**Three-pole thermal overload relay for small motors**

**Who needs it and why**
- Panel builders protect small three-phase motors from lasting overload and from a lost phase. Fuses and a contactor are already in the circuit; the contactor breaks the motor current.
- Electricians want to change a relay while its mount stays on the wall.

**What it must do**
- Cover motor currents of 2.5 to 4 A, trip class 10A to IEC 60947-4-1, and trip sooner when a phase is lost.
- Open the contactor's coil circuit and close a separate signal circuit, 5 A thermal each.
- Offer local stop, test, visible trip state, and a choice of hand or automatic reset. No more than 10 N at a button.
- Let the setting be sealed with wire up to 1 mm.

**Fits and limits**
- 35 x 7.5 mm rail to IEC 60715, or two M4 screws 30 mm apart across and 60 mm along.
- At most 50 mm wide, 90 mm high and 120 mm out from the panel; under 300 g.
- Comes off the rail with a screwdriver and no more than 30 N.
- Motor circuit wires 1 to 6 mm²; control wires 1 to 2.5 mm².

**Environment and safety**
- Closed cabinets, -20 to 55 °C.
- 690 V, 50/60 Hz, 6 kV impulse; finger-safe (IP20).
- Heat loss at most 2.5 W a pole at 4 A.

**Business**
- 200,000 a year; factory cost at most EUR 9.
- We are a switchgear maker with moulding, presswork, joining and assembly. Suppliers cover machining, castings, electronics, springs, fasteners, sintered parts, special strip, sheet insulation and plating.

# The design

**What the brief turns into**

- The trip travel must follow the heat, which rises with current squared: (4/2.5)² = 2.56 times between the ends of the scale.
- A 6 kV impulse calls for about 5.5 mm of air between poles.
- Under 300 g means less than 3 N of weight on any snap that carries the relay.

**Splitting the mount from the relay**

1. **Two units.** A one-piece housing saves three links and three clamped joints, but changing the relay then means unfastening the foot. I use a terminal block that stays on the wall and a relay that slides up onto it. Three 2 mm copper pins enter the block's line clamps. One M4 fixing lies behind the relay, so the block is screwed down first.

2. **Holding the relay while its clamps are slack.** Its weight pulls it off the pins. Two barbs on a springy tongue catch about 0.8 mm behind lugs on the case; pressing the tongue's end frees them.

3. **Rail grip.** The recess is 35.4 mm wide. Fixed hooks and a sliding latch each reach 2 mm behind a lip, so at least about 1.6 mm remains on a 35 mm rail. The latch spring has a rate of 2.6 N/mm. It is compressed 2 mm at rest and 4.5 mm when drawn, giving 5 to 12 N.

**Getting enough movement from 4 A**

4. **A separate heater.** A 6 x 1 mm bimetal has only about 0.007 ohm, or 0.1 W at 4 A. Heating it directly to about 2 W would need a strip only about 0.05 mm thick, which could push nothing. I wind 1.2 mm nichrome round a mica sleeve on the strip. About 135 mm of wire between its joints, at 1.13 mm², gives 0.13 ohm. With strip and joints that is 0.14 ohm: 4² x 0.14 = 2.2 W.

5. **Strip length.** Two slides touch the strips 35 and 30 mm above the root. A lever pinned to both has its nose 5 mm above the upper slide. Its travel is 20.8e-6 x (2 x 35² - 30²) / 1 = 0.032 mm/K, so the 4.8 mm needed at 4 A takes 150 K. Scaling these heights down by a fifth would need about 235 K. A 0.5 mm strip would double the travel but keep an eighth of the stiffness.

6. **Lost phase.** A cold strip holds the lower slide back. The nose then moves 2 x 35² parts instead of 2 x 35² - 30², or 1.6 times as far for the same heat. No extra sensing is needed.

7. **Slides in PPS-GF40.** They touch the hot strips, where PA6 would soften. The strips stand about 0.9 mm off their chambers' middles, which leaves the driver 5.5 mm of travel.

**Turning slow heat into a fast contact**

8. **A toggle.** Contacts moved directly by the strips would creep apart and arc. A latch would snap, but its sliding edge would wear and shift the trip point. I let the nose turn a release lever that carries one end of a tension spring across the rocker's pivot. The spring is stretched 7.5 mm at 0.33 N/mm, or 2.5 N, and throws the rocker about 30 degrees.

9. **Room temperature.** The nose presses an unheated bimetal on the release lever. It bends with the cabinet air as the main strips do.

10. **Setting.** A cam under the dial moves the release lever's pivot. Its radius falls with current squared over 4.3 mm, so trip travel runs from 2.0 to 4.8 mm. That is 2.4 times against the heat's 2.56, about 3% in current; trip tests at both ends must settle the cam's curve. The dial turns 204 degrees for 1.5 A. An eccentric follower calibrates the closed relay through a slot.

11. **Contacts.** Bronze leaves with silver-nickel tips press with about 0.2 N. The rocker opens one and releases the other.

12. **Controls.** The stop button bends the closed leaf only while pressed. The reset button pushes the rocker back; pressed and turned a quarter, it stays down for automatic reset. The test slide is forked on the rocker and carries the trip flag. A clear lid covers the dial, locks the reset choice and takes the seal.

**Keeping 690 V apart in 45 mm**

13. **Walls between poles.** The block's links are 11 mm wide at 14 mm pitch, only 3 mm apart in a straight line. The bay walls send the air path round their front edges, more than 16 mm. Behind, the pin windows are 9 mm apart, and hollow noses on the relay's cover stand in them round the pins.

14. **Housings in PA6-GF30 V0.** A thermoset stands more heat but is too brittle for thin snaps. The cost aim decides this: covers snap on, and the ten terminal screws are the only screws.

**Making 200,000 a year**

- Housings, covers, levers and controls: injection moulded, mostly with 0.5 degree draft; slides form the barbs and cross openings. Shrouds are unfilled PA6 because their short snaps bend further. Levers away from the hot strips are PBT-GF30, which takes up little moisture.
- Terminals and links: stamped brass with drawn, tapped collars. Plate and collar together give 1.8 mm of thread for M3.5 and 2.4 mm for M4, at least three turns.
- Supports, bimetals and leaves: blanked from strip; the leaves are also bent.
- Heaters and pins: bent wire. Sleeves: die-cut mica, folded.
- Contact tips: pressed and sintered. Pivot pins: cold-headed.
- Springs: coiled. The toggle and the adjusting link share one type, and both buttons share another.
- Bought: M4 and M3.5 terminal screws with captive clamp plates, and the dial's wave washer.

**Assembly order**

1. Weld bimetals to supports and braze heaters to output terminals. Slip on the sleeves and heaters; weld the heaters to the strip tips.
2. Push the three elements into the case and set their tips in line. Add slides, slide spring and differential lever.
3. Fit the auxiliary terminals with their leaves, then rocker, release lever and adjusting link. Hook on the tension springs.
4. Braze the input pins to the supports in a jig.
5. Lay in the test slide. Hold the link aside and fit the upper housing with its controls. Snap on the closing cover; calibrate and glue the eccentric.
6. Add output screws and shroud, auxiliary screws and shroud, clear lid and label.
7. Build the block, slide the relay on and clamp its pins.

**Check against the brief**

| Target | Verdict |
|---|---|
| 50 x 90 x 120 mm | Met: 45 wide, 80 high (83 with latch drawn), 105 out from the panel on the rail (118 with the lid open) |
| Under 300 g | To be weighed; estimated at 140 to 230 g |
| 2.5 to 4 A, class 10A, phase loss | Scale met; trip limits and times to be tested |
| -20 to 55 °C | To be tested; compensation is estimated at 80% |
| 2.5 W a pole | Met by calculation: 2.2 W |
| 690 V, 6 kV, IP20 | To be tested |
| Two circuits, 5 A each | Functions met; heating to be tested |
| Stop, test, trip state, reset choice | Met |
| 10 N at a button | To be tested; the reset spring reaches 6.2 N before friction and rocker load |
| Rail and M4 fixings | Met: 35.4 mm recess; 30 x 60 mm |
| 30 N to free the latch | To be tested; 12 N of spring before friction |
| Wire sizes | Clamps chosen for them; pull-out to be tested |
| 1 mm seal wire | Met: smallest hole 1.6 mm |
| Relay changed with mount in place | Met |
| EUR 9 | Not costed; snaps, shared springs and purely mechanical tripping serve it |

**Trade-offs I accept, and open points**

- Each line clamp holds both wire and pin, so changing the relay also loosens the line wires.
- In 60 °C air at 4 A the strips are estimated to need up to 5.1 of the 5.5 mm available. This stays open: the tolerances of strips, slides and case must be summed, and the chambers given more room if they use up the 0.4 mm left.
- Automatic reset leaves a smaller contact gap, estimated at 0.6 to 1 mm. Whether it breaks the contactor's coil current is still to be tested.
- One closing-cover tab has only 1.8 mm between rim and barb. Bent alone, the 0.83 mm thick tab would strain about 18%, where PA6-GF30 bears about 2%. The side wall must bend with it, so this snap is tested first. Before release, either the wall's share must be worked out or the tab made longer and its barb shallower.
- Overlapping walls, without gaskets, only slow dust; the closed cabinet must keep it out.
- End brackets must stop the block sliding along the rail.

design.py (build123d, millimetres) builds the pieces and their assembly, and ends with product, the parts list, where each made piece names the folder of its shop programs. Its other words: bodies: what moves as one, the first standing still; joins: how the copies of a body hold; joints: a tree, each at 0 in the pose drawn; stops: copies that meet at the end of a range; followers: pushed along until they touch; springs: their two ends; order: each copy with the way it comes from, and how far; show: about six seconds of the product at work; stands: false if it is held, hung or bolted down; mounted: what a wall, door or bench holds; pushed: stays until it is moved on; limbs: a latch, tab or flap that bends as part of its piece; yearly: how many are made in a year; spec: the ratings, loads, sizes and flows of such a product; turn: leaves its place by turning; tools: tool points with their payload. Part 1 of 2:

FILE: design.py
"""Three-pole thermal overload relay, 2.5 to 4 A, on its rail terminal block.

Heated bimetals push two slides. The differential lever on the slides presses the compensator and
so swings the release lever, which carries one end of the toggle spring across the rocker's pivot.
The rocker snaps over, opens 95-96 and lets 97-98 close. The dial's cam shifts the lever's pivot.
The test slide is forked on the rocker: it throws the rocker by hand, and carries the trip flag.
Pivots are greased. The relay needs fuses upstream, and a contactor to break the motor's current.
"""
from math import atan2, cos, degrees, hypot, radians, sin, tan

from build123d import *


DRAFT, WALL, PLAY, BARB = 0.5, 1.5, 0.1, 0.5
TOOTH, BITE = 0.2, 0.04  # stamped teeth stand proud of their edge, and bite the walls of their slot
POLES, SIDES = (1, 0, -1), (1, -1)

# Terminal block
BLOCK_X, BLOCK_BACK, BLOCK_FRONT, BAY_BACK, COLUMN_Y, RECESS_Y = 22, -0.2, -26, -2.9, -7.5, -1.4
BASE_TOP, HEAD_BOTTOM, WALL_TOP, BLOCK_TOP, BASE_FRONT, BASE_BACK = 7, 49.7, 78.7, 79.9, -13.2, 44
PITCH, BAY, LINE_Y, LINK_TOP, SKIRT = 14, 5.8, -11.4, 64, 5.5
SHROUD_RIB, INSERT_RIB, SHROUD_HOOK, INSERT_HOOK = 75, 57.5, 68.7, 49.9
FOOT_TOP, HOLDER_TOP, HOLDER_UNDER, TAG_X, TAG_Y, TAG_LEG, TIE_TOP = 5.5, 87.3, 83.5, -1, -4.2, 4.8, 57
RAIL_Y, RAIL_WIDTH, RAIL_FLOOR, RAIL_SLOT, RAIL_GRIP = -9, 35.4, 4.5, 1.3, 2  # IEC 60715 top hat 35
RAIL_END, LATCH_TRAVEL, LATCH_Z, LATCH_SEATS = RAIL_Y + RAIL_WIDTH, 2.5, 2.3, (32.5, 41.5)
RAIL_HOOKS, FIXING = ((8.5, 17.5), (-6.5, 6.5), (-14, -8.5)), (12, 37.2)  # the second M4 fixing lies 30 x 60 from the foot's
TONGUE_X, TONGUE_TOP, TONGUE_END, LUG_Y, LUG_Z = (5, 8.5), 13.3, 34, 15, 13.45  # the tongue that latches the relay by two lugs

# Relay case
HALF, INNER, SEAM, TOP, DECK, HOUSING_Z, CEILING = 22.3, 20.6, 9.2, 96.3, 97.3, 88, 94.8
NOTCH_X, NOTCH_Y, NOTCH_Z = -13.5, 10, 68
WEB_Y, AUX_WEB_Y, ROOF_Z, STEP_Z, LIP_Z = 26.5, 20.3, 65, 71.3, 79
OUT_PITCH, OUT_BAY, OUT_Y, OUT_TOP, OUT_HOOK = 13.5, 5.6, 34.6, 62.5, 66
AUX_X, AUX_Y, AUX_TOP = {98: 16.4, 97: 5.8, 95: -5.8, 96: -16.4}, 25.6, 89.5
AUX_BAYS, AUX_FLOOR, BARRIER_X, BARRIER_Y, GUARD_Z = ((1.5, 10.2), (12.2, 20.6)), 82.2, 10.6, 17.8, 53.6
SIDE_TABS = ((1, 80.5, 88, 12.5), (-1, 46.5, 52.5, 15.5))  # side, bottom, top, tip
TAB_X, FLOOR_TAB = 21.45, (-4, 4, 17.5)
SNAP_T, SNAP_Z, SNAP_TIP = 0.85, 89.5, 88.4  # the upper housing's legs: thickness, top of the barb, tip
RATING_Y, RATING_Z = (13.5, 26.5), (19, 93)
WINDOWS, WINDOW_Z = (((18.7, 20.4), 0), ((-21.1, -19.6), NOTCH_Y)), (88.9, 93.3)

# Thermal elements
PIN_D, PIN_X, PIN_Y, PIN_Z, PIN_SLANT, PIN_CHAMFER, PIN_CRANK = 2, 3.1, 5.8, 65, 30, 0.6, 10
STRIP_T, STRIP_W, STRIP_X, STRIP_Y, ROOT_Z, ROOT_LAP = 1, 6, -0.9, 17.5, 22.5, 5  # off the chamber's middle, for room to trip at 4 A and 60 C
SUPPORT_T, TANG_Y, TANG_TOP, SOCKET_Y = 1.5, (9, 14.5), 9.5, 24.5
SLEEVE_T, WIRE_D, HEATER_Z, HEATER_RISE, HALF_TURNS = 0.25, 1.2, 4, 1.8, 12
POWER_T, AUX_T, OUT_HALF, AUX_HALF, LEG_Y, AUX_LEG_Y = 1.2, 0.8, 4.5, 3.3, 24.1, 18.9
POWER_SCREW, AUX_SCREW = (4, 10, 8, 3.1), (3.5, 8, 6, 2.6)  # thread, length, head, its height
POWER_CLAMP, AUX_CLAMP = (9, 8.4, 1, 1.9), (6.4, 7, 0.8, 1.3)  # width, length, thickness, height over the ridge
DRIVER_Z, FOLLOWER_Z, SLIDE_T, SLIDE_Y = 57.5, 52.5, 1.4, (11.6, 14.2)
DIFF_X, DIFF_NOSE, NOSE_R = -1.7, (0.8, 5), 1.6
SLIDE_MID, SLIDE_SPRING_Z, SLIDE_SEATS = sum(SLIDE_Y) / 2, (DRIVER_Z + FOLLOWER_Z) / 2, {1: -18.5, -1: -13}

# Trip mechanism, as (x, z)
LINK_AT, LEVER_AT, ROCKER_AT, ANCHOR = (-7, 61), (-7, 72), (-1.5, 79.5), (0.8, 85.7)
LINK_Y, LEVER_Y, ROCKER_Y, TOGGLE_Y, LINK_SPRING_Y = (1.8, 4.3), (4.5, 7.7), (12, 13.8), 9.9, 6.5
TAIL, TAIL_R, THROW = 10.5, 1.5, 30  # with the release lever on its rest, dead centre is at 20 degrees
PEG_R, TOE_R, PIVOT_D, PIVOT_L, ROCKER_PIN_L = 0.8, 0.6, 1.2, 6, 12
LINK_HUB_Y, ROCKER_HUB_Y, LEVER_STOP_X = 11.3, 20, -8.5
COMP_X, COMP_T, COMP_Y, COMP_TIP, COMP_ROOT, COMP_TOP = 2.4, 0.6, (4.5, 11.3), 57.7, 89.3, 91.7
HEAD_X, HEAD_Y, HEAD_TOP, REST_Y = (COMP_X - 1.2, COMP_X + 1.2), (4.8, 11.1), 92.6, (4.8, 6.3)
SPRING_SPAN = hypot(ANCHOR[0] - ROCKER_AT[0], ANCHOR[1] - ROCKER_AT[1] + TAIL)
LINK_POST, LINK_SPRING_ANGLE = (17, 64.3), 112
CONTACT_Y, NC_T, NO_T, LEAF_W, LEAF_SLOPE, LEAF_ROOT_X, FOOT_W, TIP_D, TIP_H = 15.8, 0.15, 0.12, 3, 3, 18.5, 2.4, 2.2, 0.7
NC_X, NO_X, NC_ROOT_Z, NO_ROOT_Z, NO_GAP, LEAF_KNEE, LEAF_R = 0.2, 7.9, 74.4, 85, 1.2, 1.8, 1
NC_SET, NO_SET = 14, 16  # degrees that the leaves are bent further than they sit: 0.2 N on a shut contact
NC_TOE_X, NC_TOE_GAP, NO_TOE_X, RESET_TOE, FLAG_PIN = 4.4, 0.3, 4.5, (-13.55, 76.2), (0.7, 87.7)

# Controls
DIAL_X, DIAL_Y, DIAL_D, WELL_Z, WELL_UNDER = 12.5, 9.6, 11.6, 93.6, 92.4
AMPS, SETTING, DEG_PER_AMP, POINTER = (2.5, 4), 3.5, 136, -22
CAM_BASE, CAM_LIFT, CAM_Z, CAM_LUG = 2.3, 4.3, (85.7, 88.7), (-12, 28)
CAM_FOOT_D, CAM_FOOT_Z = 8.4, 84.5
FOLLOWER_D, ADJUSTER_D, ADJUSTER_Z, ECCENTRIC = 2.2, 4.4, 87.1, 0.8
STOP_X, RESET_X, BUTTON_Y, BUTTON_TOP = -5, -14, 15.3, 102
STEM_END, SPRING_SEAT, TOWER_Z, STOP_TRAVEL, STOP_BITE = 93.8, 87.7, 86.8, 2, 0.6
RESET_TIP, RESET_TRAVEL, AUTO_DEPTH, AUTO_DETENT = 83.5, 3.3, 2.9, 0.3
NIB_W, NIB_Y = 0.9, 13.6
TEST_SLOT, TEST_Y, TEST_Z, TEST_TOP, TEST_TRAVEL = (9.4, 14.4), (16.2, 17.6), 91, 95.2, 3.8
FORK_X, FLAG_X, FLAG_WINDOW = (-1.3, 2.6), (-1.3, 1.8), (2.4, 4.9, 6.9, 9.4)
HINGE_Y, HINGE_Z, HINGE_D, EAR_X, COVER_Z, COVER_T = 0.9, 94.6, 1.5, (7, -6.6), 96.4, 1.2
COVER_FITTED_AT = 110  # the forks pass the hinge bars' flats only beyond the swing that the label allows
EYE_X, EYE_Z, LABEL_X, LABEL_Y, LABEL_LEGS = 8.8, 98.7, -2.5, 3.9, (4, -10.1)
CATCH_X, CATCH_Y, CATCH_GAP, CATCH_ROOT, CATCH_Z = (3.4, 6.3), 19.05, 18, 99.4, 93


# ---------------------------------------------------------------- sketches and features
def poly(*corners):
    """A closed outline; a third number is that corner's radius."""
    with BuildSketch() as sketch:
        with BuildLine():
            Polyline([c[:2] for c in corners], close=True)
        make_face()
        for u, v, radius in (c for c in corners if len(c) == 3 and c[2]):
            fillet(sketch.vertices().sort_by_distance((u, v))[0], radius)
    return sketch.face()


def rect(u0, u1, v0, v1, radius=0):
    return poly((u0, v0, radius), (u1, v0, radius), (u1, v1, radius), (u0, v1, radius))


def disc(u, v, diameter):
    with BuildSketch() as sketch:
        with Locations((u, v)):
            Circle(diameter / 2)
    return sketch.face()


def arm(a, b, width):
    """A bar with round ends between two centres."""
    du, dv = b[0] - a[0], b[1] - a[1]
    with BuildSketch() as sketch:
        with Locations((a[0] + du / 2, a[1] + dv / 2)):
            SlotCenterToCenter(hypot(du, dv), width, rotation=degrees(atan2(dv, du)))
    return sketch.face()


def pad(axis, start, end, outline, taper=0, within=None, mode=Mode.ADD):
    """Extrudes an outline, given in the other two axes; taper narrows it toward its end."""
    plane = {"x": Plane.YZ.offset(start), "y": Plane.XZ.offset(-start), "z": Plane.XY.offset(start)}[axis]
    way = Vector(*[(end - start) * (axis == name) for name in "xyz"])
    with BuildPart(mode=Mode.PRIVATE) as feature:
        with BuildSketch(plane):
            add(outline)
        extrude(amount=way.length, dir=way.normalized())
        if taper:
            walls = [f for f in feature.faces() if abs(f.normal_at().dot(way)) < 1e-6]
            draft(walls, Plane(plane.origin, z_dir=way), taper)
        if within:
            add(within, mode=Mode.INTERSECT)
    if mode != Mode.PRIVATE:
        add(feature.part, mode=mode)
    return feature.part


def cut(axis, start, end, outline, taper=0, within=None):
    pad(axis, start, end, outline, taper, within, Mode.SUBTRACT)


def side_view(*corners):
    """The room inside a (y, z) profile, to trim features with."""
    return pad("x", -30, 30, poly(*corners), mode=Mode.PRIVATE)


def turned(*corners, at=(0, 0), within=None, mode=Mode.ADD):
    """Revolves an (r, z) profile about an upright axis."""
    with BuildPart(mode=Mode.PRIVATE) as feature:
        with BuildSketch(Plane.XZ):
            add(poly(*corners))
        revolve(axis=Axis.Z)
        if within:
            add(within, mode=Mode.INTERSECT)
    add(Pos(*at) * feature.part, mode=mode)


def bent_strip(plane, width, thickness, radius, *middle):
    """Sheet bent along a middle line, with an inside radius."""
    with BuildSketch(plane) as section:
        with BuildLine():
            FilletPolyline(*middle, radius=radius + thickness / 2)
        trace(line_width=thickness)
    extrude(section.sketch, amount=width / 2, both=True)


def barb(side, face, catch, tip):
    """Plan of a snap barb on the face x = side * face, which catches at y = catch."""
    return poly(*[(side * x, y) for x, y in ((face - 0.3, catch), (face + BARB, catch), (face + BARB, catch + 0.3),
                                            (face, tip), (face - 0.3, tip))])


def teeth(side, edge, start):
    """Two saw teeth on a stamped edge, which keep it in its slot."""
    return [(side * (edge + rise), start + along) for rise, along in ((TOOTH, 0), (0, 1.3), (TOOTH, 1.3), (0, 2.6))]


def plate_sides(half, front, back):
    """A terminal plate's left edge from back to front, and its right edge from front to back."""
    left, right = ([*teeth(s, half, front), (s * half, back, 0.7)] for s in (-1, 1))
    return left[::-1], right


def spring_peg(root, middle, place, side):
    """A peg along y, notched above (side 1) or below; a spring's hook rocks on the notch's ridge at y = middle."""
    pad("y", root, middle + (1.3 if middle > root else -1.3), disc(*place, 2 * PEG_R))
    notch = poly((-1, -0.55 * side), (0, 0.4 * side, 0.3), (1, -0.55 * side), (1, side), (-1, side))
    cut("y", middle - 0.5, middle + 0.5, Pos(*place) * notch)


def polar(radius, angle, u=0, v=0):
    return u + radius * cos(radians(angle)), v + radius * sin(radians(angle))


def seen_from(origin, point):
    return point[0] - origin[0], point[1] - origin[1]


# ---------------------------------------------------------------- terminal block
def make_block_body():
    cheek = side_view((-1, 6), (6.5, 6), (BLOCK_BACK, 15), (BLOCK_BACK, 42.1), (3, 44.1), (3, 49.2), (BLOCK_BACK, 53), (-1, 53))
    with BuildPart() as body:
        for end, z0, z1 in ((BLOCK_FRONT, HEAD_BOTTOM, WALL_TOP), (BAY_BACK, HEAD_BOTTOM, BLOCK_TOP),
                            (COLUMN_Y, -1, HEAD_BOTTOM + 1), (BASE_FRONT, -1, BASE_TOP), (BASE_BACK, -1, BASE_TOP)):
            pad("y", BLOCK_BACK, end, rect(-BLOCK_X, BLOCK_X, z0, z1), DRAFT)
        # slotted foot
        pad("y", BASE_FRONT, -27.5, rect(-21.85, -14.3, -1, FOOT_TOP), DRAFT, pad("z", -2, 6, rect(-22, -14.2, -27.2, 0, 1), mode=Mode.PRIVATE))
        cut("z", 0, -2, rect(-30, 30, -30, 50))
        cut("z", 0, 6, arm((-18, -22.8), (-18, -17.6), 3.8), DRAFT)
        for y in (-22.8, -17.6):
            cut("z", 0, 6, disc(-18, y, 4.5), DRAFT)
        cut("z", 0, BASE_TOP, disc(*FIXING, 4.5), DRAFT)
        # tag holder
        pad("y", BLOCK_BACK, -6.5, rect(-11, 11, WALL_TOP, HOLDER_TOP), DRAFT,
            side_view((0, 70), (BAY_BACK, 70), (BAY_BACK, HOLDER_UNDER), (-6.5, 84.8, 0.8), (-6.5, 90), (0, 90)))
        cut("z", HOLDER_TOP, HOLDER_UNDER, rect(TAG_X - TAG_LEG - PLAY, TAG_X + TAG_LEG + PLAY, TAG_Y - 1.2, TAG_Y + 0.4))
        # wire bays with grooved walls
        for k in POLES:
            x = k * PITCH
            cut("y", BLOCK_FRONT, BAY_BACK, rect(x - BAY, x + BAY, HEAD_BOTTOM - 0.3, BLOCK_TOP + 1), DRAFT)
            for z, end in ((SHROUD_RIB, -7), (LINK_TOP - POWER_T / 2, -18), (INSERT_RIB, -18)):
                cut("y", BLOCK_FRONT, end, rect(x - BAY - 0.75, x + BAY + 0.75, z - 0.8, z + 0.8), DRAFT)
            # ledges and a stop for the link; a floor ties the walls against the screw's torque
            pad("y", BAY_BACK, -16.8, rect(x - BAY - 0.2, x + BAY + 0.2, TIE_TOP - WALL, TIE_TOP), DRAFT)
            for s in SIDES:
                for z0, z1 in ((LINK_TOP - POWER_T - WALL, LINK_TOP - POWER_T), (LINK_TOP + PLAY, LINK_TOP + WALL)):
                    pad("y", BAY_BACK, -16.8, rect(x + s * 4.6, x + s * (BAY + 0.2), z0, z1), DRAFT)
            pad("y", BAY_BACK, -6.9, rect(x - BAY, x - 4.8, LINK_TOP - 2, LINK_TOP + 1), DRAFT)
            cut("y", BLOCK_BACK, -7, rect(x + PIN_X - 2.5, x + PIN_X + 2.5, TIE_TOP + PLAY, PIN_Z + 2.5), DRAFT)
        cut("x", -30, 30, poly((-27, 80), (-23.6, 80), (-24.4, 75.8), (-25, 75.6), (-25.3, 70.4), (-24.8, 70.2),
                               (-24.8, 69.2), (-25.6, 69), (-25.9, 49), (-27, 49)))
        # coring of column and base
        cut("y", BLOCK_BACK, RECESS_Y, rect(-20.3, 20.3, BASE_TOP + 1, WALL_TOP - 0.5))
        for s in SIDES:
            cut("y", COLUMN_Y, BAY_BACK, rect(s * 0.8, s * 12, BASE_TOP + 1, HEAD_BOTTOM - 2), DRAFT)
            cut("y", RECESS_Y, COLUMN_Y + WALL, rect(s * 13.5, s * 20.2, BASE_TOP + 1.5, HEAD_BOTTOM - 2), DRAFT)
            cut("z", LINK_TOP + 1, BLOCK_TOP, poly((s * 19.6, -19.6), (s * 21, -27), (s * 19.6, -27)))
            cut("z", 0, RAIL_FLOOR, rect(s * 16, s * 20, RAIL_END + 2, BASE_BACK - 2), DRAFT)
            cut("z", 0, RAIL_FLOOR, rect(s * 10, s * 14.5, RAIL_END + 2, 33.2 if s > 0 else BASE_BACK - 2), DRAFT)
            for z in (SHROUD_HOOK, INSERT_HOOK):
                cut("y", BAY_BACK, RECESS_Y, rect(s * (PITCH + SKIRT - 1.5), s * (PITCH + SKIRT + 0.05), z - PLAY, z + 3 + PLAY))
            # cheeks key into the relay's notch, and rails carry it
            pad("y", BLOCK_BACK, 7, rect(s * 20.3, s * BLOCK_X, 5, 55), DRAFT, cheek)
            pad("y", RECESS_Y, 18, rect(s * 10.4, s * 12.2, BASE_TOP - 1, 14.55), DRAFT)
        # a springy tongue latches the relay, and is pressed down at its end to free it
        pad("y", RECESS_Y, TONGUE_END, rect(-TONGUE_X[1] - 0.5, TONGUE_X[1] + 0.5, TONGUE_TOP - 1.7, TONGUE_TOP), DRAFT)
        for s in SIDES:
            pad("x", s * TONGUE_X[0], s * TONGUE_X[1], Pos(LUG_Y, TONGUE_TOP) * poly(
                (RECESS_Y - LUG_Y, -0.5), (RECESS_Y - LUG_Y, 0), (0.05, 0.15), (0.05, 1), (0.6, 1), (3.8, -0.5)))
            cut("y", BAY_BACK, RECESS_Y, rect(s * (TONGUE_X[0] - 0.2), s * (TONGUE_X[1] + 0.2), TONGUE_TOP, TONGUE_TOP + 2.5))
        # DIN foot to IEC 60715: recess, fixed hooks and the latch's guide
        cut("z", 0, RAIL_FLOOR, rect(-30, 30, RAIL_Y, RAIL_END), DRAFT)
        lip = RAIL_FLOOR - RAIL_SLOT
        for x0, x1 in RAIL_HOOKS:
            pad("x", x0 + PLAY, x1 - PLAY, poly((RAIL_Y - 1, 0), (RAIL_Y + 0.5, 0), (RAIL_Y + RAIL_GRIP, lip - 1), (RAIL_Y + RAIL_GRIP, lip), (RAIL_Y - 1, lip)))
            cut("y", BASE_FRONT, COLUMN_Y, rect(x0, x1, lip - 0.06, BASE_TOP + 1), DRAFT)
        cut("z", 0, RAIL_FLOOR, rect(-20.3, -15.5, BASE_FRONT + 1.4, RAIL_Y - 1.4), DRAFT)
        cut("z", 0, lip, rect(-4.3, 4.3, RAIL_END - 1, RAIL_END + 2 + LATCH_TRAVEL), DRAFT)
        cut("y", BASE_BACK, RAIL_END - 1, rect(-8.35, 8.35, 1.25, lip + 0.3), DRAFT)
        cut("z", 0, RAIL_FLOOR - 0.2, rect(-2, 2, RAIL_END + 4, LATCH_SEATS[1]), DRAFT)
    return body.part


def block_hooks(y, z):
    """Two tongues that snap through the block's back wall"""
    for s in SIDES:
        pad("z", z, z + 3, rect(s * (PITCH + SKIRT - 0.9), s * (PITCH + SKIRT), y, BLOCK_BACK - PLAY))
        pad("z", z, z + 3, barb(s, PITCH + SKIRT, RECESS_Y + 0.05, BLOCK_BACK - PLAY))


def make_block_shroud():
    back, under = BAY_BACK - PLAY, WALL_TOP - 1
    with BuildPart() as shroud:
        pad("z", WALL_TOP, BLOCK_TOP, rect(-BLOCK_X, BLOCK_X, -19.6, back, 0.4))
        chamfer(shroud.edges().group_by(Axis.Z)[-1], 0.3)
        for k in POLES:
            x = k * PITCH
            pad("z", WALL_TOP, SHROUD_HOOK, rect(x - SKIRT - 0.06, x + SKIRT + 0.06, -18.9, back), DRAFT)
            cut("z", SHROUD_HOOK, under, rect(x - 4.65, x + 4.65, -17.9, 0), DRAFT)
            cut("z", BLOCK_TOP, under, disc(x, LINE_Y, 8.2))
            for s in SIDES:
                pad("y", -9, -18, rect(x + s * (SKIRT - 0.3), x + s * (SKIRT + 0.75), SHROUD_RIB - 0.6, SHROUD_RIB + 0.6), DRAFT)
        block_hooks(back - 1, SHROUD_HOOK)
    return shroud.part


def make_block_insert():
    bottom, top = HEAD_BOTTOM - 1.3, HEAD_BOTTOM
    ramp = side_view((-27, 40), (-15, 40), (-15, 64.3), (-27, 60.7))
    with BuildPart() as insert:
        pad("z", bottom, top, rect(-BLOCK_X, BLOCK_X, BLOCK_FRONT, COLUMN_Y - PLAY, 0.4))
        for k in POLES:
            x = k * PITCH
            pad("z", top, LINK_TOP, rect(x - SKIRT, x + SKIRT, -25.6, -17), DRAFT, ramp)
            cut("z", bottom, LINK_TOP, rect(x - 4.3, x + 4.3, -24.4, -18.2), DRAFT, Pos(0, 0, -1.3) * ramp)
            for s in SIDES:
                pad("y", -18.5, -24.5, rect(x + s * (SKIRT - 0.5), x + s * (SKIRT + 0.8), INSERT_RIB - 0.65, INSERT_RIB + 0.65), DRAFT)
        for s in SIDES:
            pad("z", top, INSERT_HOOK, rect(s * (PITCH + SKIRT - 0.9), s * (PITCH + SKIRT), -14, COLUMN_Y - PLAY))
        block_hooks(-14, INSERT_HOOK)
    return insert.part


def make_marker_tag():
    with BuildPart() as tag:
        pad("z", 0, 1.2, rect(-9, 9, -3.9, 3.9, 0.5))
        fillet(tag.edges().group_by(Axis.Z)[-1], 0.3)
        for s in SIDES:  # snap legs
            pad("y", -1.1, 0.3, poly(*[(s * (TAG_LEG + x), z) for x, z in (
                (-0.8, 0), (0, 0), (0, -3.6), (0.45, -3.6), (0.45, -3.8), (0, -4.5), (-0.8, -4.5))]))
    return tag.part


def make_rail_latch():
    top, under, tip = RAIL_FLOOR - RAIL_SLOT, 1.55, RAIL_END - RAIL_GRIP
    with BuildPart() as latch:
        pad("x", -4, 4, poly((tip, top), (tip, top - 0.5), (tip + 2, 0.3), (RAIL_END + 2, 0.3), (RAIL_END + 2, top)))
        pad("z", under, top, poly((-4, RAIL_END), (4, RAIL_END), (4, 53, 2), (-4, 53, 2)))
        pad("z", under, top, rect(-5.6, 5.6, RAIL_END + 0.2, BASE_BACK))
        pad("z", under, top, rect(-8, 8, RAIL_END + 0.2, RAIL_END + 5))
        cut("z", under, top, rect(-2.2, 2.2, LATCH_SEATS[0], 50.8, 0.3))
        pad("z", under, top, arm((0, LATCH_SEATS[0] - 1), (0, LATCH_SEATS[0] + 0.7), 1.6))  # spigot for the spring
        for s in SIDES:
            pad("z", under, top, poly(*[(s * x, BASE_BACK + y) for x, y in ((6.7, -14), (8, -14), (8, 0), (9, 0), (9, 0.4), (7.8, 2.5), (6.7, 2.5))]))
    return latch.part


def tapped_collar(thread, thickness, height):
    """A drawn and tapped collar under a plate whose top is z = 0; together they hold three turns."""
    pad("z", -thickness, -thickness - height, disc(0, 0, thread + thickness))
    cut("z", 0, -thickness - height, disc(0, 0, thread))


LINK_OUTLINE = [(x, y, 0.6) for x, y in ((-5.5, 4.3), (-5.5, -5.6), (5.5, -5.6), (5.5, 4.3))]


def make_line_link():
    with BuildPart() as link:
        pad("z", -POWER_T, 0, poly(*LINK_OUTLINE))
        tapped_collar(4, POWER_T, 1.2)
    return link.part


# ---------------------------------------------------------------- relay case
def make_case():
    outside = side_view((5, 14.45), (21, 14.6, 30), (31, 17.3, 8), (36.6, 22.6, 4), (37, 43, 2), (42.2, 45.8, 1.5),
                        (42.2, STEP_Z - 0.15, 0.8), (28.1, STEP_Z), (28.1, LIP_Z), (30.4, LIP_Z), (30.8, 87.5),
                        (32.8, 88.2, 0.6), (32.8, 90.4, 0.6), (31, 91.3), (31, TOP, 0.8), (5, TOP))
    chamber = side_view((0, 15.9), (21, 16.1), (30.2, 18.8), (35.1, 23.4), (35.4, 45.3), (WEB_Y, 45.4), (WEB_Y, 70), (0, 70))
    with BuildPart() as case:
        pad("y", SEAM, 43, rect(-HALF, HALF, 10, 100), DRAFT, outside)
        # pole chambers and mechanism chamber
        for x0, x1 in ((-INNER, -7.65), (-6.35, 6.35), (7.65, INNER)):
            cut("y", SEAM, 36, rect(x0, x1, 10, ROOF_Z - WALL), DRAFT, chamber)
        cut("y", SEAM, WEB_Y, rect(-INNER, INNER, ROOF_Z, AUX_FLOOR - 1.4), DRAFT)
        cut("y", SEAM, AUX_WEB_Y, rect(-INNER, INNER, 79, 100), DRAFT)
        cut("y", SEAM, SLIDE_Y[0], rect(-INNER, INNER, 58, 70), DRAFT)
        for z in (DRIVER_Z, FOLLOWER_Z):
            cut("y", SEAM, SLIDE_Y[1] + 0.15, rect(-9, 9, z - 0.85, z + 0.85), DRAFT)
        for k in POLES:
            x = k * PITCH + STRIP_X + (STRIP_T + SUPPORT_T) / 2
            pad("y", 35.6, SOCKET_Y, rect(x - 2, x + 2, 15.5, ROOT_Z + WALL), DRAFT, outside)
            pad("y", 35.6, STRIP_Y + TANG_Y[0], rect(x - 2, x + 2, ROOT_Z, ROOT_Z + TANG_TOP + WALL), DRAFT, outside)
            cut("x", x - SUPPORT_T / 2 + BITE, x + SUPPORT_T / 2 - BITE, Pos(STRIP_Y, ROOT_Z) * poly(*TANG_SLOT))
            cut("y", SOCKET_Y, SOCKET_Y + 0.6, rect(x - 1.1, x + 1.1, ROOT_Z - ROOT_LAP - 0.4, ROOT_Z + 3), 30)
            # output bay
            x, slot = k * OUT_PITCH, OUT_HALF + TOOTH - BITE
            cut("y", 42.2, WEB_Y + WALL, rect(x - OUT_BAY, x + OUT_BAY, 47, STEP_Z + 1), DRAFT)
            for s in SIDES:
                pad("y", WEB_Y + WALL, 41.5, rect(x + s * 2.9, x + s * 6, OUT_TOP - 3, OUT_TOP - POWER_T), DRAFT)
                pad("y", WEB_Y + WALL, 41.4, rect(x + s * (slot + BITE), x + s * 5.9, OUT_TOP - 2, OUT_TOP - PLAY), DRAFT)
            pad("y", WEB_Y + WALL, 41.5, rect(x - 6, x + 6, GUARD_Z - 1.3, GUARD_Z), DRAFT)
            pad("y", WEB_Y + WALL, OUT_Y - POWER_SCREW[0] / 2 - PLAY, rect(x - 0.75, x + 0.75, GUARD_Z - 0.5, OUT_TOP - 2.7), DRAFT)
            pad("y", WEB_Y, LEG_Y + POWER_T + 0.05, rect(x - 0.75, x + 0.75, OUT_TOP - 7, OUT_TOP - 2.8))
            cut("y", WEB_Y, WEB_Y + WALL, rect(x - slot, x + slot, OUT_TOP - POWER_T, OUT_TOP - BITE))
            cut("y", WEB_Y, WEB_Y + 0.5, rect(x - slot - 0.4, x + slot + 0.4, OUT_TOP - POWER_T - 0.4, OUT_TOP + 0.4), 35)
            cut("y", WEB_Y, WEB_Y + WALL, rect(x - 2.8, x + 2.8, OUT_TOP - 2.6, OUT_TOP - 1))
        # auxiliary bays
        for s in SIDES:
            for x0, x1 in AUX_BAYS:
                cut("y", 33, AUX_WEB_Y + 1.2, rect(s * x0, s * x1, AUX_FLOOR, 100), DRAFT)
                cut("y", 33, 28.1, rect(s * x0, s * x1, LIP_Z - 1, 85), DRAFT)
            cut("y", 33, 31.2, rect(s * 9, s * 13, 80, 95))
            cut("y", 33, 31.8, rect(0, s * 2, 80, 95))
            cut("y", 33, AUX_WEB_Y + 1.2, rect(s * 0.9, s * 2, 91, 92.7), DRAFT)
            cut("y", WEB_Y, WEB_Y + WALL, rect(s * 17.4, s * 18.9, OUT_HOOK - PLAY, OUT_HOOK + 3 + PLAY))
            pad("y", AUX_WEB_Y, 15, rect(s * 20.05, s * 21, SNAP_Z + 0.15, SNAP_Z + 0.15 + WALL), DRAFT)  # catch for the upper housing
        for number, x in AUX_X.items():  # ledges, side guides, and ribs behind the leg and before the screw
            leg, slot = x + AUX_FEET[number][0], AUX_HALF + TOOTH - BITE
            pad("y", AUX_WEB_Y + 1.2, AUX_Y - AUX_SCREW[0] / 2 - PLAY, rect(x - 0.6, x + 0.6, AUX_FLOOR - 0.5, AUX_TOP - 2.1))
            pad("y", AUX_WEB_Y, AUX_LEG_Y + AUX_T + 0.05, rect(leg - 0.5, leg + 0.5, AUX_TOP - 3, AUX_TOP - 2.1))
            for s in SIDES:
                pad("y", AUX_WEB_Y + 1.2, 29.4, rect(x + s * (slot + BITE), x + s * 4.55, AUX_TOP - 1.5, AUX_TOP - PLAY), DRAFT)
                pad("y", AUX_WEB_Y + 1.2, 29.5, rect(x + s * 2.5, x + s * 4.6, AUX_TOP - 2.2, AUX_TOP - AUX_T), DRAFT)
            cut("y", AUX_WEB_Y, AUX_WEB_Y + 1.2, rect(x - slot, x + slot, AUX_TOP - AUX_T, AUX_TOP - BITE))
            cut("y", AUX_WEB_Y, AUX_WEB_Y + 1.2, rect(x - 2.3, x + 2.3, AUX_TOP - 2, AUX_TOP - 0.5))
        for x, top in ((-BARRIER_X, 93.7), (0, 93.7), (BARRIER_X, TEST_Z - 0.5)):  # creepage barriers between the terminals
            pad("y", AUX_WEB_Y, BARRIER_Y, rect(x - 0.5, x + 0.5, AUX_FLOOR, top))
        cut("y", AUX_WEB_Y, AUX_WEB_Y + 1.2, rect(CATCH_X[0] - 0.3, CATCH_X[1] + 0.3, CATCH_Z - 2, CATCH_Z))  # the clear cover's keeper
        pad("z", TOP, DECK, rect(-1.5, 1.5, 21.1, 29.4))
        for s in SIDES:
            pad("x", s * 20.7, s * 22.1, poly((23.4, TOP), (23.7, TOP + 0.8), (26.5, TOP + 0.8), (28.3, TOP)))
        # posts, rocker stops and the test slide's ledge
        pad("y", WEB_Y, LINK_HUB_Y + PLAY, disc(*LINK_AT, 3.3), DRAFT)
        pad("y", LINK_HUB_Y + PLAY, LINK_Y[0], disc(*LINK_AT, 2.6), DRAFT)
        pad("y", WEB_Y, LINK_SPRING_Y + 1.6, disc(*LINK_POST, 3), DRAFT)
        spring_peg(LINK_SPRING_Y + 1.6, LINK_SPRING_Y, LINK_POST, -1)
        pad("y", WEB_Y, ROCKER_HUB_Y + PLAY, disc(*ROCKER_AT, 3.7), DRAFT)
        cut("y", ROCKER_HUB_Y, 25.7, disc(*ROCKER_AT, PIVOT_D - 0.01))
        tripped = ROCKER_AT[0] - TAIL * sin(radians(THROW)) - TAIL_R
        for x0 in (ROCKER_AT[0] + TAIL_R - 0.11, tripped - 1.8 + 0.11):
            pad("y", WEB_Y, ROCKER_Y[0], rect(x0, x0 + 1.8, ROOF_Z - 0.5, 71.5), DRAFT)
        pad("y", AUX_WEB_Y, TEST_Y[0], rect(FORK_X[1] + TEST_TRAVEL + 0.05, 18.5, TEST_Z - 1.2, TEST_Z), DRAFT)
        cut("x", HALF, HALF - 0.3, rect(*RATING_Y, *RATING_Z, 1.5))  # recess for the rating label
        # seam with the closing cover, and seats with blind pockets for its tabs
        pad("y", SEAM, 7.6, rect(INNER, HALF, 61.3, 80.4))
        cut("y", SEAM, NOTCH_Y + WALL + PLAY, rect(-30, -20, NOTCH_Z - WALL - PLAY, 100))
        pad("y", WEB_Y, SEAM, rect(-21, -19.85, 45.7, 53.3), DRAFT)
        pad("y", AUX_WEB_Y, SEAM, rect(19.85, 21, 80.5, 88.3), DRAFT)
        pad("y", WEB_Y, SEAM, rect(19.8, 21, 79.5, 81), DRAFT)
        for s, z0, z1, tip in SIDE_TABS:
            cut("x", s * 23, s * (TAB_X - 0.03), rect(SEAM, tip + PLAY, z0 - PLAY, z1 + PLAY))
            cut("x", s * 22, s * (TAB_X - BARB - PLAY), rect(tip - 1.65, tip + PLAY, z0 + 1, z1 - 1))
        x0, x1, tip = FLOOR_TAB
        cut("z", 14, 15.5, rect(x0 - PLAY, x1 + PLAY, SEAM, tip + PLAY))
        pad("y", 23, SEAM, rect(x0 - 1, x1 + 1, 15.6, 17), DRAFT)
        cut("z", 15, 16.05, rect(x0 + 1, x1 - 1, tip - 1.65, tip + PLAY))
        for s in SIDES:  # lugs for the block's tongue
            pad("y", SEAM, LUG_Y, rect(s * TONGUE_X[0], s * TONGUE_X[1], LUG_Z, 15), DRAFT)
    return case.part


def make_closing_cover():
    rim = SEAM - PLAY
    outside = side_view((12, 14.45), (8, 14.5, 1.5), (0, 24, 3), (0, 42), (3.2, 44), (3.2, 50), (0, 56), (0, 90), (12, 90))
    inside = side_view((12, 15.95), (8.7, 16), (WALL, 24.6), (WALL, 41.2), (4.7, 43.2), (4.7, 50.4), (WALL, 56.4), (WALL, 95), (12, 95))
    nose = side_view((1, 54.2), (-4, 63), (-6.8, 63), (-6.8, 70), (1, 70))
    channel = side_view((5, 50), (-3.3, 64.4), (-3.3, 70), (5, 70))
    with BuildPart() as cover:
        pad("y", rim, 0, rect(-HALF, HALF, 10, HOUSING_Z), DRAFT, outside)
        cut("y", rim, WALL, rect(-INNER, INNER, 10, 92), DRAFT, inside)
        # stepped corner beside the reset button
        pad("y", NOTCH_Y + WALL, 1, rect(-HALF + PLAY, NOTCH_X + WALL, NOTCH_Z - WALL, HOUSING_Z - PLAY))
        cut("y", NOTCH_Y + WALL, WALL, poly((-INNER + 0.05, 60), (0, 60), (0, 92), (NOTCH_X + 1.4, 92), (NOTCH_X + 1.4, NOTCH_Z - 1.4),
                                            (-INNER + 0.05, NOTCH_Z - 1.4)), DRAFT)
        cut("y", 0, NOTCH_Y, rect(-30, NOTCH_X, NOTCH_Z, 92), DRAFT)
        pad("y", WALL, LEVER_Y[1], rect(NOTCH_X + 1, LEVER_STOP_X, 85.5, 86.8), DRAFT)  # the release lever's stop
        # partitions with guides for the slides, and ribs that keep the differential lever on
        for s in SIDES:
            pad("y", 0, rim, rect(s * 6.3, s * 7.7, 10, 58.2), DRAFT, outside)
            for z in (DRIVER_Z, FOLLOWER_Z):
                pad("y", rim, SLIDE_Y[0] - 0.25, rect(s * 6.45, s * 7.55, z - 0.6, z + 0.6))
        for x in ((-3, 1.7), (4.5, 6.5)):
            pad("y", 0, rim, rect(*x, 54.3, 55.7), DRAFT, outside)
        for k in POLES:  # ribs keep the supports in their sockets
            x = k * PITCH + STRIP_X + STRIP_T / 2
            pad("y", WALL, STRIP_Y + SUPPORT_FRONT - PLAY, rect(x, x + 1.2, ROOT_Z + 3, ROOT_Z + 7.5))
        x, z = ADJUSTER_AT[0], ADJUSTER_Z - ECCENTRIC
        cut("y", 0, WALL, arm((x - ECCENTRIC, z), (x + ECCENTRIC, z), 1.8))  # the shut relay is calibrated through this slot
        # noses round the input pins
        for k in POLES:
            x = k * PITCH + PIN_X
            pad("y", 1, -6.8, rect(x - 2.3, x + 2.3, 50, PIN_Z + 2.3), DRAFT, nose)
            cut("y", 5, -3.3, rect(x - 1.3, x + 1.3, 45, PIN_Z + 1.3), DRAFT, channel)
            cut("y", -2, -6.8, disc(x, PIN_Z, PIN_D + 0.25), DRAFT)
        # snap tabs
        cut("y", SEAM, 7.5, rect(20, 23, 61.2, 80.5))
        for s, z0, z1, tip in SIDE_TABS:
            pad("x", s * TAB_X, s * (HALF - 0.02), poly((rim - 1, z0), (tip, z0, 0.5), (tip, z1 - PLAY, 0.5), (rim - 1, z1 - PLAY)))
            pad("z", z0 + 1.2, z1 - 1.2, barb(-s, -TAB_X, tip - 1.6, tip))
        x0, x1, tip = FLOOR_TAB
        pad("z", 14.6, 15.45, rect(x0, x1, rim - 0.5, tip))
        pad("x", x0 + 1.2, x1 - 1.2, poly((tip - 1.6, 15), (tip - 1.6, 15.45 + BARB), (tip - 1.3, 15.45 + BARB), (tip, 15.45), (tip, 15)))
    return cover.part


def make_upper_housing():
    rim, back = SEAM - PLAY, AUX_WEB_Y - PLAY
    flats = side_view(*[polar(1.1, a + COVER_FITTED_AT, HINGE_Y, HINGE_Z) for a in (60, 120, 240, 300)])
    with BuildPart() as housing:
        pad("z", HOUSING_Z, TOP, poly((NOTCH_X, 0, 1), (HALF, 0, 1), (HALF, rim), (NOTCH_X + 3, rim), (NOTCH_X + 3, NOTCH_Y + WALL),
                                      (-HALF, NOTCH_Y + WALL), (-HALF, NOTCH_Y, 1), (NOTCH_X, NOTCH_Y, 1)), DRAFT)
        cut("z", HOUSING_Z, CEILING, rect(NOTCH_X + WALL, INNER, WALL, 15), DRAFT)
        cut("z", HOUSING_Z, CEILING, rect(-INNER, 0, NOTCH_Y + WALL - PLAY, 15), DRAFT)
        cut("x", -30, 30, poly((-1, 95), (0.06, 95), (0.08, TOP, 0.9), (2, TOP), (2, 98), (-1, 98)))
        pad("z", CEILING, TOP, poly((-12, 8), (20.4, 8), (20.4, back), (-20.4, back), (-20.4, 11), (-12, 11)))
        pad("z", TOP, DECK, poly((-HALF + PLAY, NOTCH_Y + PLAY, 1), (-18.7, NOTCH_Y + PLAY), (-18.7, 12.5), (1.5, 12.5, 0.5), (1.5, 21), (-HALF + PLAY, 21)))
        pad("z", CEILING, HOUSING_Z - 2, rect(13, 18, WALL + 0.05, 2.8), DRAFT)  # lip behind the closing cover
        pad("z", CEILING, HOUSING_Z, rect(13, 18, 1, 2), DRAFT)
        # sealing lug
        pad("z", TOP, DECK, rect(6.6, 17, 18.6, 21))
        pad("y", 18.6, 21, poly((6.6, TOP), (11, TOP), (10.9, 100.4, 1.6), (6.7, 100.4, 1.6)))
        cut("y", 21, 18.6, disc(EYE_X, EYE_Z, 1.6))
        # dial well and pointer
        pad("z", CEILING, WELL_UNDER, disc(DIAL_X, DIAL_Y, DIAL_D + 2.6))
        cut("z", WELL_Z, WELL_UNDER, disc(DIAL_X, DIAL_Y, 4.2))
        cut("z", TOP, TOP - 0.2, poly(*[polar(1.3, a, 19.4, 6.5) for a in (30, 150, 270)]))
        first, last = (DEG_PER_AMP * (SETTING - amps) + end for amps, end in zip(AMPS, CAM_LUG[::-1]))
        pad("z", WELL_UNDER, WELL_UNDER - 1.6, poly(*[polar(r, a, DIAL_X, DIAL_Y) for r, a in (
            (2.9, first), (5.2, first), (5.2, 200), (5.2, 240), (5.2, last), (2.9, last), (3.2, 240), (3.2, 200))]))
        pad("z", CEILING, 90.3, rect(COMP_X + COMP_T / 2 - 0.03, COMP_X + 2.6, *REST_Y), DRAFT)  # the release lever's rest
        # test slot and flag window
        pad("z", CEILING, WELL_UNDER, rect(6.2, 18.5, 15.2, TEST_Y[0]))
        pad("z", CEILING, WELL_UNDER, rect(6.2, 18.5, 18.6, 19.8))
        cut("z", TOP, WELL_Z, disc(DIAL_X, DIAL_Y, DIAL_D + 0.3))
        cut("z", TOP, WELL_Z, rect(*TEST_SLOT, 14.4, TEST_Y[1]))
        cut("z", WELL_UNDER, TEST_TOP + 0.15, rect(0, 18.7, TEST_Y[0] - 0.15, TEST_Y[1] + 0.15))
        cut("z", WELL_UNDER, TEST_TOP + 0.15, flag_outline(0.15, TEST_TRAVEL))
        cut("z", TOP, CEILING, rect(*FLAG_WINDOW, 0.2))
        cut("z", TOP, WELL_UNDER, rect(CATCH_X[0] - 0.3, CATCH_X[1] + 0.3, TEST_Y[1] + 0.15, 21))  # room for the clear cover's catch
        # button pockets
        pad("z", CEILING, 93.9, poly((-18.6, 11), (-10, 11), (-10, 11.9), (-0.3, 11.9), (-0.3, 19.8), (-18.6, 19.8)))
        pad("z", 93.9, TOWER_Z, rect(STOP_X - 3.6, STOP_X + 3.6, 11.95, 18.75), DRAFT)
        pad("z", 93.9, TOWER_Z, disc(RESET_X, BUTTON_Y, 7.2), DRAFT)
        pad("z", CEILING, HOUSING_Z, rect(RESET_X - 2.8, NOTCH_X + WALL - PLAY, NOTCH_Y + 1, 13.4), DRAFT)
        for s in SIDES:  # for automatic reset the button's barbs pass a detent and seat under a cheek, against a stop
            for x0, x1, y0, depth in ((-2, -0.9, 0.9, AUTO_DEPTH + AUTO_DETENT), (-1, 1, 1.3, AUTO_DEPTH), (0.9, 2, 0.9, RESET_TRAVEL + 1)):
                pad("z", TOWER_Z, TOWER_Z - depth, Pos(RESET_X, BUTTON_Y) * rect(s * x0, s * x1, s * y0, s * 2.6), DRAFT)
        cut("z", 95, STEM_END - STOP_TRAVEL, rect(STOP_X - 2.45, STOP_X + 2.45, BUTTON_Y - 2.35, BUTTON_Y + 2.35), DRAFT)
        cut("z", 95, STEM_END - RESET_TRAVEL, disc(RESET_X, BUTTON_Y, 5.25), DRAFT)
        for x in (STOP_X, RESET_X):
            cut("z", DECK, 95, rect(x - 3.6, x + 3.5, 12.5, 18.8))
            cut("z", STEM_END, SPRING_SEAT, disc(x, BUTTON_Y, 4.4))
            cut("z", SPRING_SEAT, TOWER_Z, disc(x, BUTTON_Y, 2.55))
        # snap legs
        for s in SIDES:
            pad("z", CEILING, SNAP_TIP, rect(s * (20 - SNAP_T), s * 20, 15.5, 18.7), DRAFT)
            pad("y", 15.6, 18.6, poly((s * 19.5, SNAP_Z), (s * 20.45, SNAP_Z), (s * 20.45, SNAP_Z - 0.25), (s * 19.9, SNAP_TIP), (s * 19.5, SNAP_TIP)))
        # windows, hinge bars, and room for the label's legs
        for x, y in WINDOWS:
            cut("y", y, y + 2, rect(*x, *WINDOW_Z))
        for x in EAR_X:
            cut("z", HOUSING_Z, 92.4, rect(x - 1.15, x + 1.15, HINGE_Y - 0.15, 3), DRAFT)
            cut("y", 0, 3, rect(x - 1.1, x + 1.1, 92.4, TOP))
            pad("x", x - 1.2, x + 1.2, disc(HINGE_Y, HINGE_Z, HINGE_D), within=flats)
        for x in LABEL_LEGS:
            cut("y", 0, 2, rect(x - 0.95, x + 0.95, 91.5, CEILING - 0.2))
    return housing.part


def make_output_shroud():
    with BuildPart() as shroud:
        pad("z", STEP_Z, STEP_Z + 2, rect(-HALF, HALF, 28.15, 41.3, 0.4))
        pad("z", STEP_Z + 2, LIP_Z - 0.05, rect(-HALF, HALF, 28.15, 30.1, 0.4), DRAFT)
        for k in POLES:
            x = k * OUT_PITCH
            cut("z", STEP_Z + 2, STEP_Z, disc(x, OUT_Y, 7.4))
            pad("z", STEP_Z, OUT_TOP + 4, rect(x - OUT_BAY + 0.2, x + OUT_BAY - 0.2, 40, 41.2), DRAFT)  # skirt over the wire's mouth
        for s in SIDES:  # hooks
            pad("z", STEP_Z, OUT_HOOK, rect(s * 17.9, s * 18.9, 28.15, 30), DRAFT)
            pad("z", OUT_HOOK, OUT_HOOK + 3, rect(s * 17.95, s * 18.85, 29, WEB_Y - 1.4))
            pad("z", OUT_HOOK, OUT_HOOK + 3, poly((s * 18.5, WEB_Y - PLAY), (s * 19.35, WEB_Y - PLAY), (s * 19.35, WEB_Y - 0.35),
                                                  (s * 18.85, WEB_Y - 1.4), (s * 18.5, WEB_Y - 1.4)))
    return shroud.part


def make_aux_shroud():
    with BuildPart() as shroud:
        pad("z", TOP, 98, rect(-22.5, 22.5, 21.05, 31.5, 0.3))
        cut("z", TOP, 98, rect(-1.6, 1.6, 20, 29.5))
        cut("z", 98, DECK - 0.1, disc(EYE_X, 21, 2.6))
        for s in SIDES:
            cut("z", TOP, 98, rect(s * 10.05, s * 12.35, 30, 32))
            cut("z", TOP, 98, rect(s * 20.45, s * 23, 30, 32))
            cut("x", s * 20.6, s * 23, poly((23.3, TOP), (23.65, TOP + 0.85), (26.55, TOP + 0.85), (28.45, TOP)))
            for x0, x1 in AUX_BAYS:
                pad("z", TOP, 92.3, rect(s * (x0 + 0.15), s * (x1 - 0.15), 30.4, 31.5), DRAFT)
            # legs that snap on the middle partition
            pad("z", TOP, 91.2, rect(s * 1.62, s * 2.48, 22, 29), DRAFT)
            pad("y", 22.1, 28.9, poly((s * 2, 92.45), (s * 1.15, 92.45), (s * 1.15, 92.2), (s * 1.7, 91.2), (s * 2, 91.2)))
        for x in AUX_X.values():
            cut("z", TOP, 98, disc(x, AUX_Y, 6.5))
            for angle in (90, 210, 330):  # ribs keep the slack screw in
                pad("z", TOP, 98, disc(*polar(3.25, angle, x, AUX_Y), 0.8))
    return shroud.part

def label_hook(play):
    front, back, top = LABEL_Y - 1.2, LABEL_Y + play, COVER_Z + COVER_T
    ledge = top - 0.7 + play
    return poly((front, top), (back, top), (back, ledge), (back + 0.45, ledge), (back + 0.45, COVER_Z, 0 if play else 0.4), (front, COVER_Z))


def make_clear_cover():
    top, edge = COVER_Z + COVER_T, HALF - PLAY
    with BuildPart() as cover:
        pad("z", COVER_Z, top, poly((-13.3, 0, 1), (edge, 0, 1.2), (edge, 20.8, 0.6), (17.2, 20.8), (17.2, 18.3), (6.3, 18.3), (6.3, 20.8),
                                    (3.4, 20.8), (3.4, 18.3), (1.8, 18.3), (1.8, 12.2, 0.6), (-18.4, 12.2), (-18.4, 10.3), (-13.3, 10.3, 1)))
        pad("z", COVER_Z, top + 0.6, rect(RESET_X - NIB_W / 2, RESET_X + NIB_W / 2, 11, NIB_Y, 0.2))  # nib that locks the hand or automatic choice
        cut("z", top, top - 0.2, rect(11.6, 21, 14.8, 17.2))
        pad("x", 8.3, 21, poly((0, top - 0.5), (0, top + 0.8, 0.7), (3.3, top + 0.8, 0.7), (3.3, top - 0.5)))  # lens
        pad("z", top, top + 0.9, rect(17.2, edge, 18.3, 20.8, 0.6))  # finger lift
        pad("z", COVER_Z, TOP, rect(17.5, 20, 18.5, 20))
        pad("z", top, 100.3, rect(*CATCH_X, 16.5, 20.8, 0.3))
        cut("z", COVER_Z, CATCH_ROOT, rect(CATCH_X[0] - 1, CATCH_X[1], CATCH_GAP, 21))
        pad("x", *CATCH_X, poly((CATCH_Y, CATCH_ROOT), (CATCH_Y + 1.15, CATCH_ROOT), *[(CATCH_Y + y, CATCH_Z - z) for y, z in (
            (1.15, -0.05), (1.65, 0.35), (1.65, 0.55), (1, 1.7), (0, 1.7))]))  # spring catch
        pad("y", 16.5, 18.3, poly((6, top), (11.3, top), (11.25, 100.8, 2), (6.05, 100.8, 1)))  # sealing eye
        cut("y", 18.3, 16.5, disc(EYE_X, EYE_Z, 2))
        for x in EAR_X:  # forks that snap over the hinge bars
            pad("x", x - 1, x + 1, poly((-0.9, top, 0.5), (-0.9, 93.2, 0.8), (2.7, 93.2, 0.8), (2.7, top)))
            cut("x", x - 1, x + 1, disc(HINGE_Y, HINGE_Z, HINGE_D + PLAY))
            cut("x", x - 1, x + 1, rect(HINGE_Y - 0.5, HINGE_Y + 0.5, 93, HINGE_Z))
        # the label's slot has a springy side
        cut("z", COVER_Z, top, rect(LABEL_X - 7.5, LABEL_X + 7.5, LABEL_Y - 1.2, LABEL_Y + PLAY))
        cut("x", LABEL_X - 1.7, LABEL_X + 1.7, label_hook(PLAY))
        cut("z", COVER_Z, top, rect(LABEL_X - 7.5, LABEL_X + 7.5, LABEL_Y + 1.6, LABEL_Y + 2.6))
    return cover.part


def make_label_plate():
    z = COVER_Z + COVER_T
    with BuildPart() as label:
        pad("z", z, z + 1.2, rect(LABEL_X - 9, LABEL_X + 9, -1.9, 6.5, 0.3))
        pad("z", z, z - 0.7, rect(LABEL_X - 8.7, LABEL_X + 8.7, -1.9, -0.95))
        for x in LABEL_LEGS:
            pad("z", z - 0.7, 94.2, rect(x - 0.8, x + 0.8, -1.9, -0.95))
        for x in (2.2, -6.4):
            pad("z", z - 0.7, 95.8, rect(x - 1, x + 1, -1.9, -0.95))
        pad("z", z, COVER_Z + PLAY, rect(LABEL_X - 7.4, LABEL_X + 7.4, LABEL_Y - 1.2, LABEL_Y))  # tongue and barb
        pad("x", LABEL_X - 1.5, LABEL_X + 1.5, label_hook(0))
    return label.part


# ---------------------------------------------------------------- controls
def d_shape(diameter, flat):
    with BuildSketch() as sketch:
        Circle(diameter / 2)
        add(rect(flat, 5, -5, 5), mode=Mode.SUBTRACT)
    return sketch.face()


def make_dial():
    top, under = TOP - PLAY, WELL_Z + 0.55
    with BuildPart() as dial:
        pad("z", under, top, disc(0, 0, DIAL_D))
        pad("z", under, WELL_UNDER, disc(0, 0, 4))
        pad("z", WELL_UNDER, WELL_UNDER - 3, d_shape(3.46, 1.23))
        chamfer(dial.edges().group_by(Axis.Z)[0], 0.3)
        for angle in (45, 135):
            cut("z", top, top - 1.2, Rot(0, 0, angle) * rect(-3, 3, -0.65, 0.65), 5)
        for step in range(7):  # a tick every 0.25 A
            angle = POINTER + DEG_PER_AMP * (AMPS[0] + step / 4 - SETTING)
            cut("z", top, top - 0.25, Rot(0, 0, angle) * rect(4.8, 5.5, -0.2, 0.2))
    return dial.part


def cam_curve():
    """The cam falls with the square of the current, so the travel to trip grows as the heat does: 2 at 2.5 A, 4.8 at 4 A."""
    currents = [AMPS[0] + step / 8 for step in range(-1, 14)]
    return [polar(CAM_BASE + CAM_LIFT * (AMPS[1] ** 2 - i ** 2) / (AMPS[1] ** 2 - AMPS[0] ** 2), 180 + DEG_PER_AMP * (i - SETTING))
            for i in currents]


def cam_outline():
    points = cam_curve()
    with BuildSketch() as sketch:
        with BuildLine():
            Spline(points)
            Polyline(points[-1], (1.8, -1.5), points[0])
        make_face()
    return sketch.face()


ADJUSTER_AT = (DIAL_X + cam_outline().bounding_box().min.X - FOLLOWER_D / 2, ADJUSTER_Z)


def make_cam():
    with BuildPart() as cam:
        pad("z", *CAM_Z, cam_outline())
        # the follower sinks at high settings, so the track is deeper there; the lobe stays above the open contact's leaf
        pad("z", CAM_Z[0], CAM_FOOT_Z, cam_outline() & disc(0, 0, CAM_FOOT_D))
        pad("z", *CAM_Z, rect(2, 6.3, -0.5, 2.5))  # land for the gate
        pad("z", CAM_Z[1], WELL_UNDER, disc(0, 0, 5.3), DRAFT)
        pad("z", CAM_Z[1], WELL_UNDER - 0.2, poly(polar(2, CAM_LUG[0]), polar(5, CAM_LUG[0]), polar(5, CAM_LUG[1]), polar(2, CAM_LUG[1])), DRAFT)
        cut("z", WELL_UNDER, WELL_UNDER - 3, d_shape(3.4, 1.2))
        cut("z", CAM_FOOT_Z, WELL_UNDER - 3, disc(0, 0, 2), DRAFT)
    return cam.part


def barbed_rod(tip, slit_end):
    """A button's flat rod, slit so that its barbs spring through the floor of the well"""
    slab = pad("y", -0.8, 0.8, rect(-3, 3, 70, 100), mode=Mode.PRIVATE)
    turned((0, STEM_END), (1.2, STEM_END), (1.2, TOWER_Z), (1.7, TOWER_Z), (1.7, TOWER_Z - 0.3), (1.2, TOWER_Z - 1.4),
           (1.2, tip), (0, tip), within=slab)
    cut("y", -1, 1, arm((0, STEM_END - 1.5), (0, slit_end), 1))


def make_stop_button():
    with BuildPart() as button:
        for s in SIDES:
            pad("y", 0, s * 3, rect(-3.15, 3.15, BUTTON_TOP - 2.2, BUTTON_TOP, 0.2))
            pad("y", 0, s * 2.2, rect(-2.3, 2.3, STEM_END, BUTTON_TOP - 2.2))
        tip = leaf_z(NC_ROOT_Z, STOP_X + 1.2, -1) + STOP_TRAVEL - STOP_BITE
        barbed_rod(tip, TOWER_Z - 6.5)
        cut("y", -1, 1, poly((0.7, tip), (-1.3, tip), (-1.3, tip + 0.7)))
    return button.part
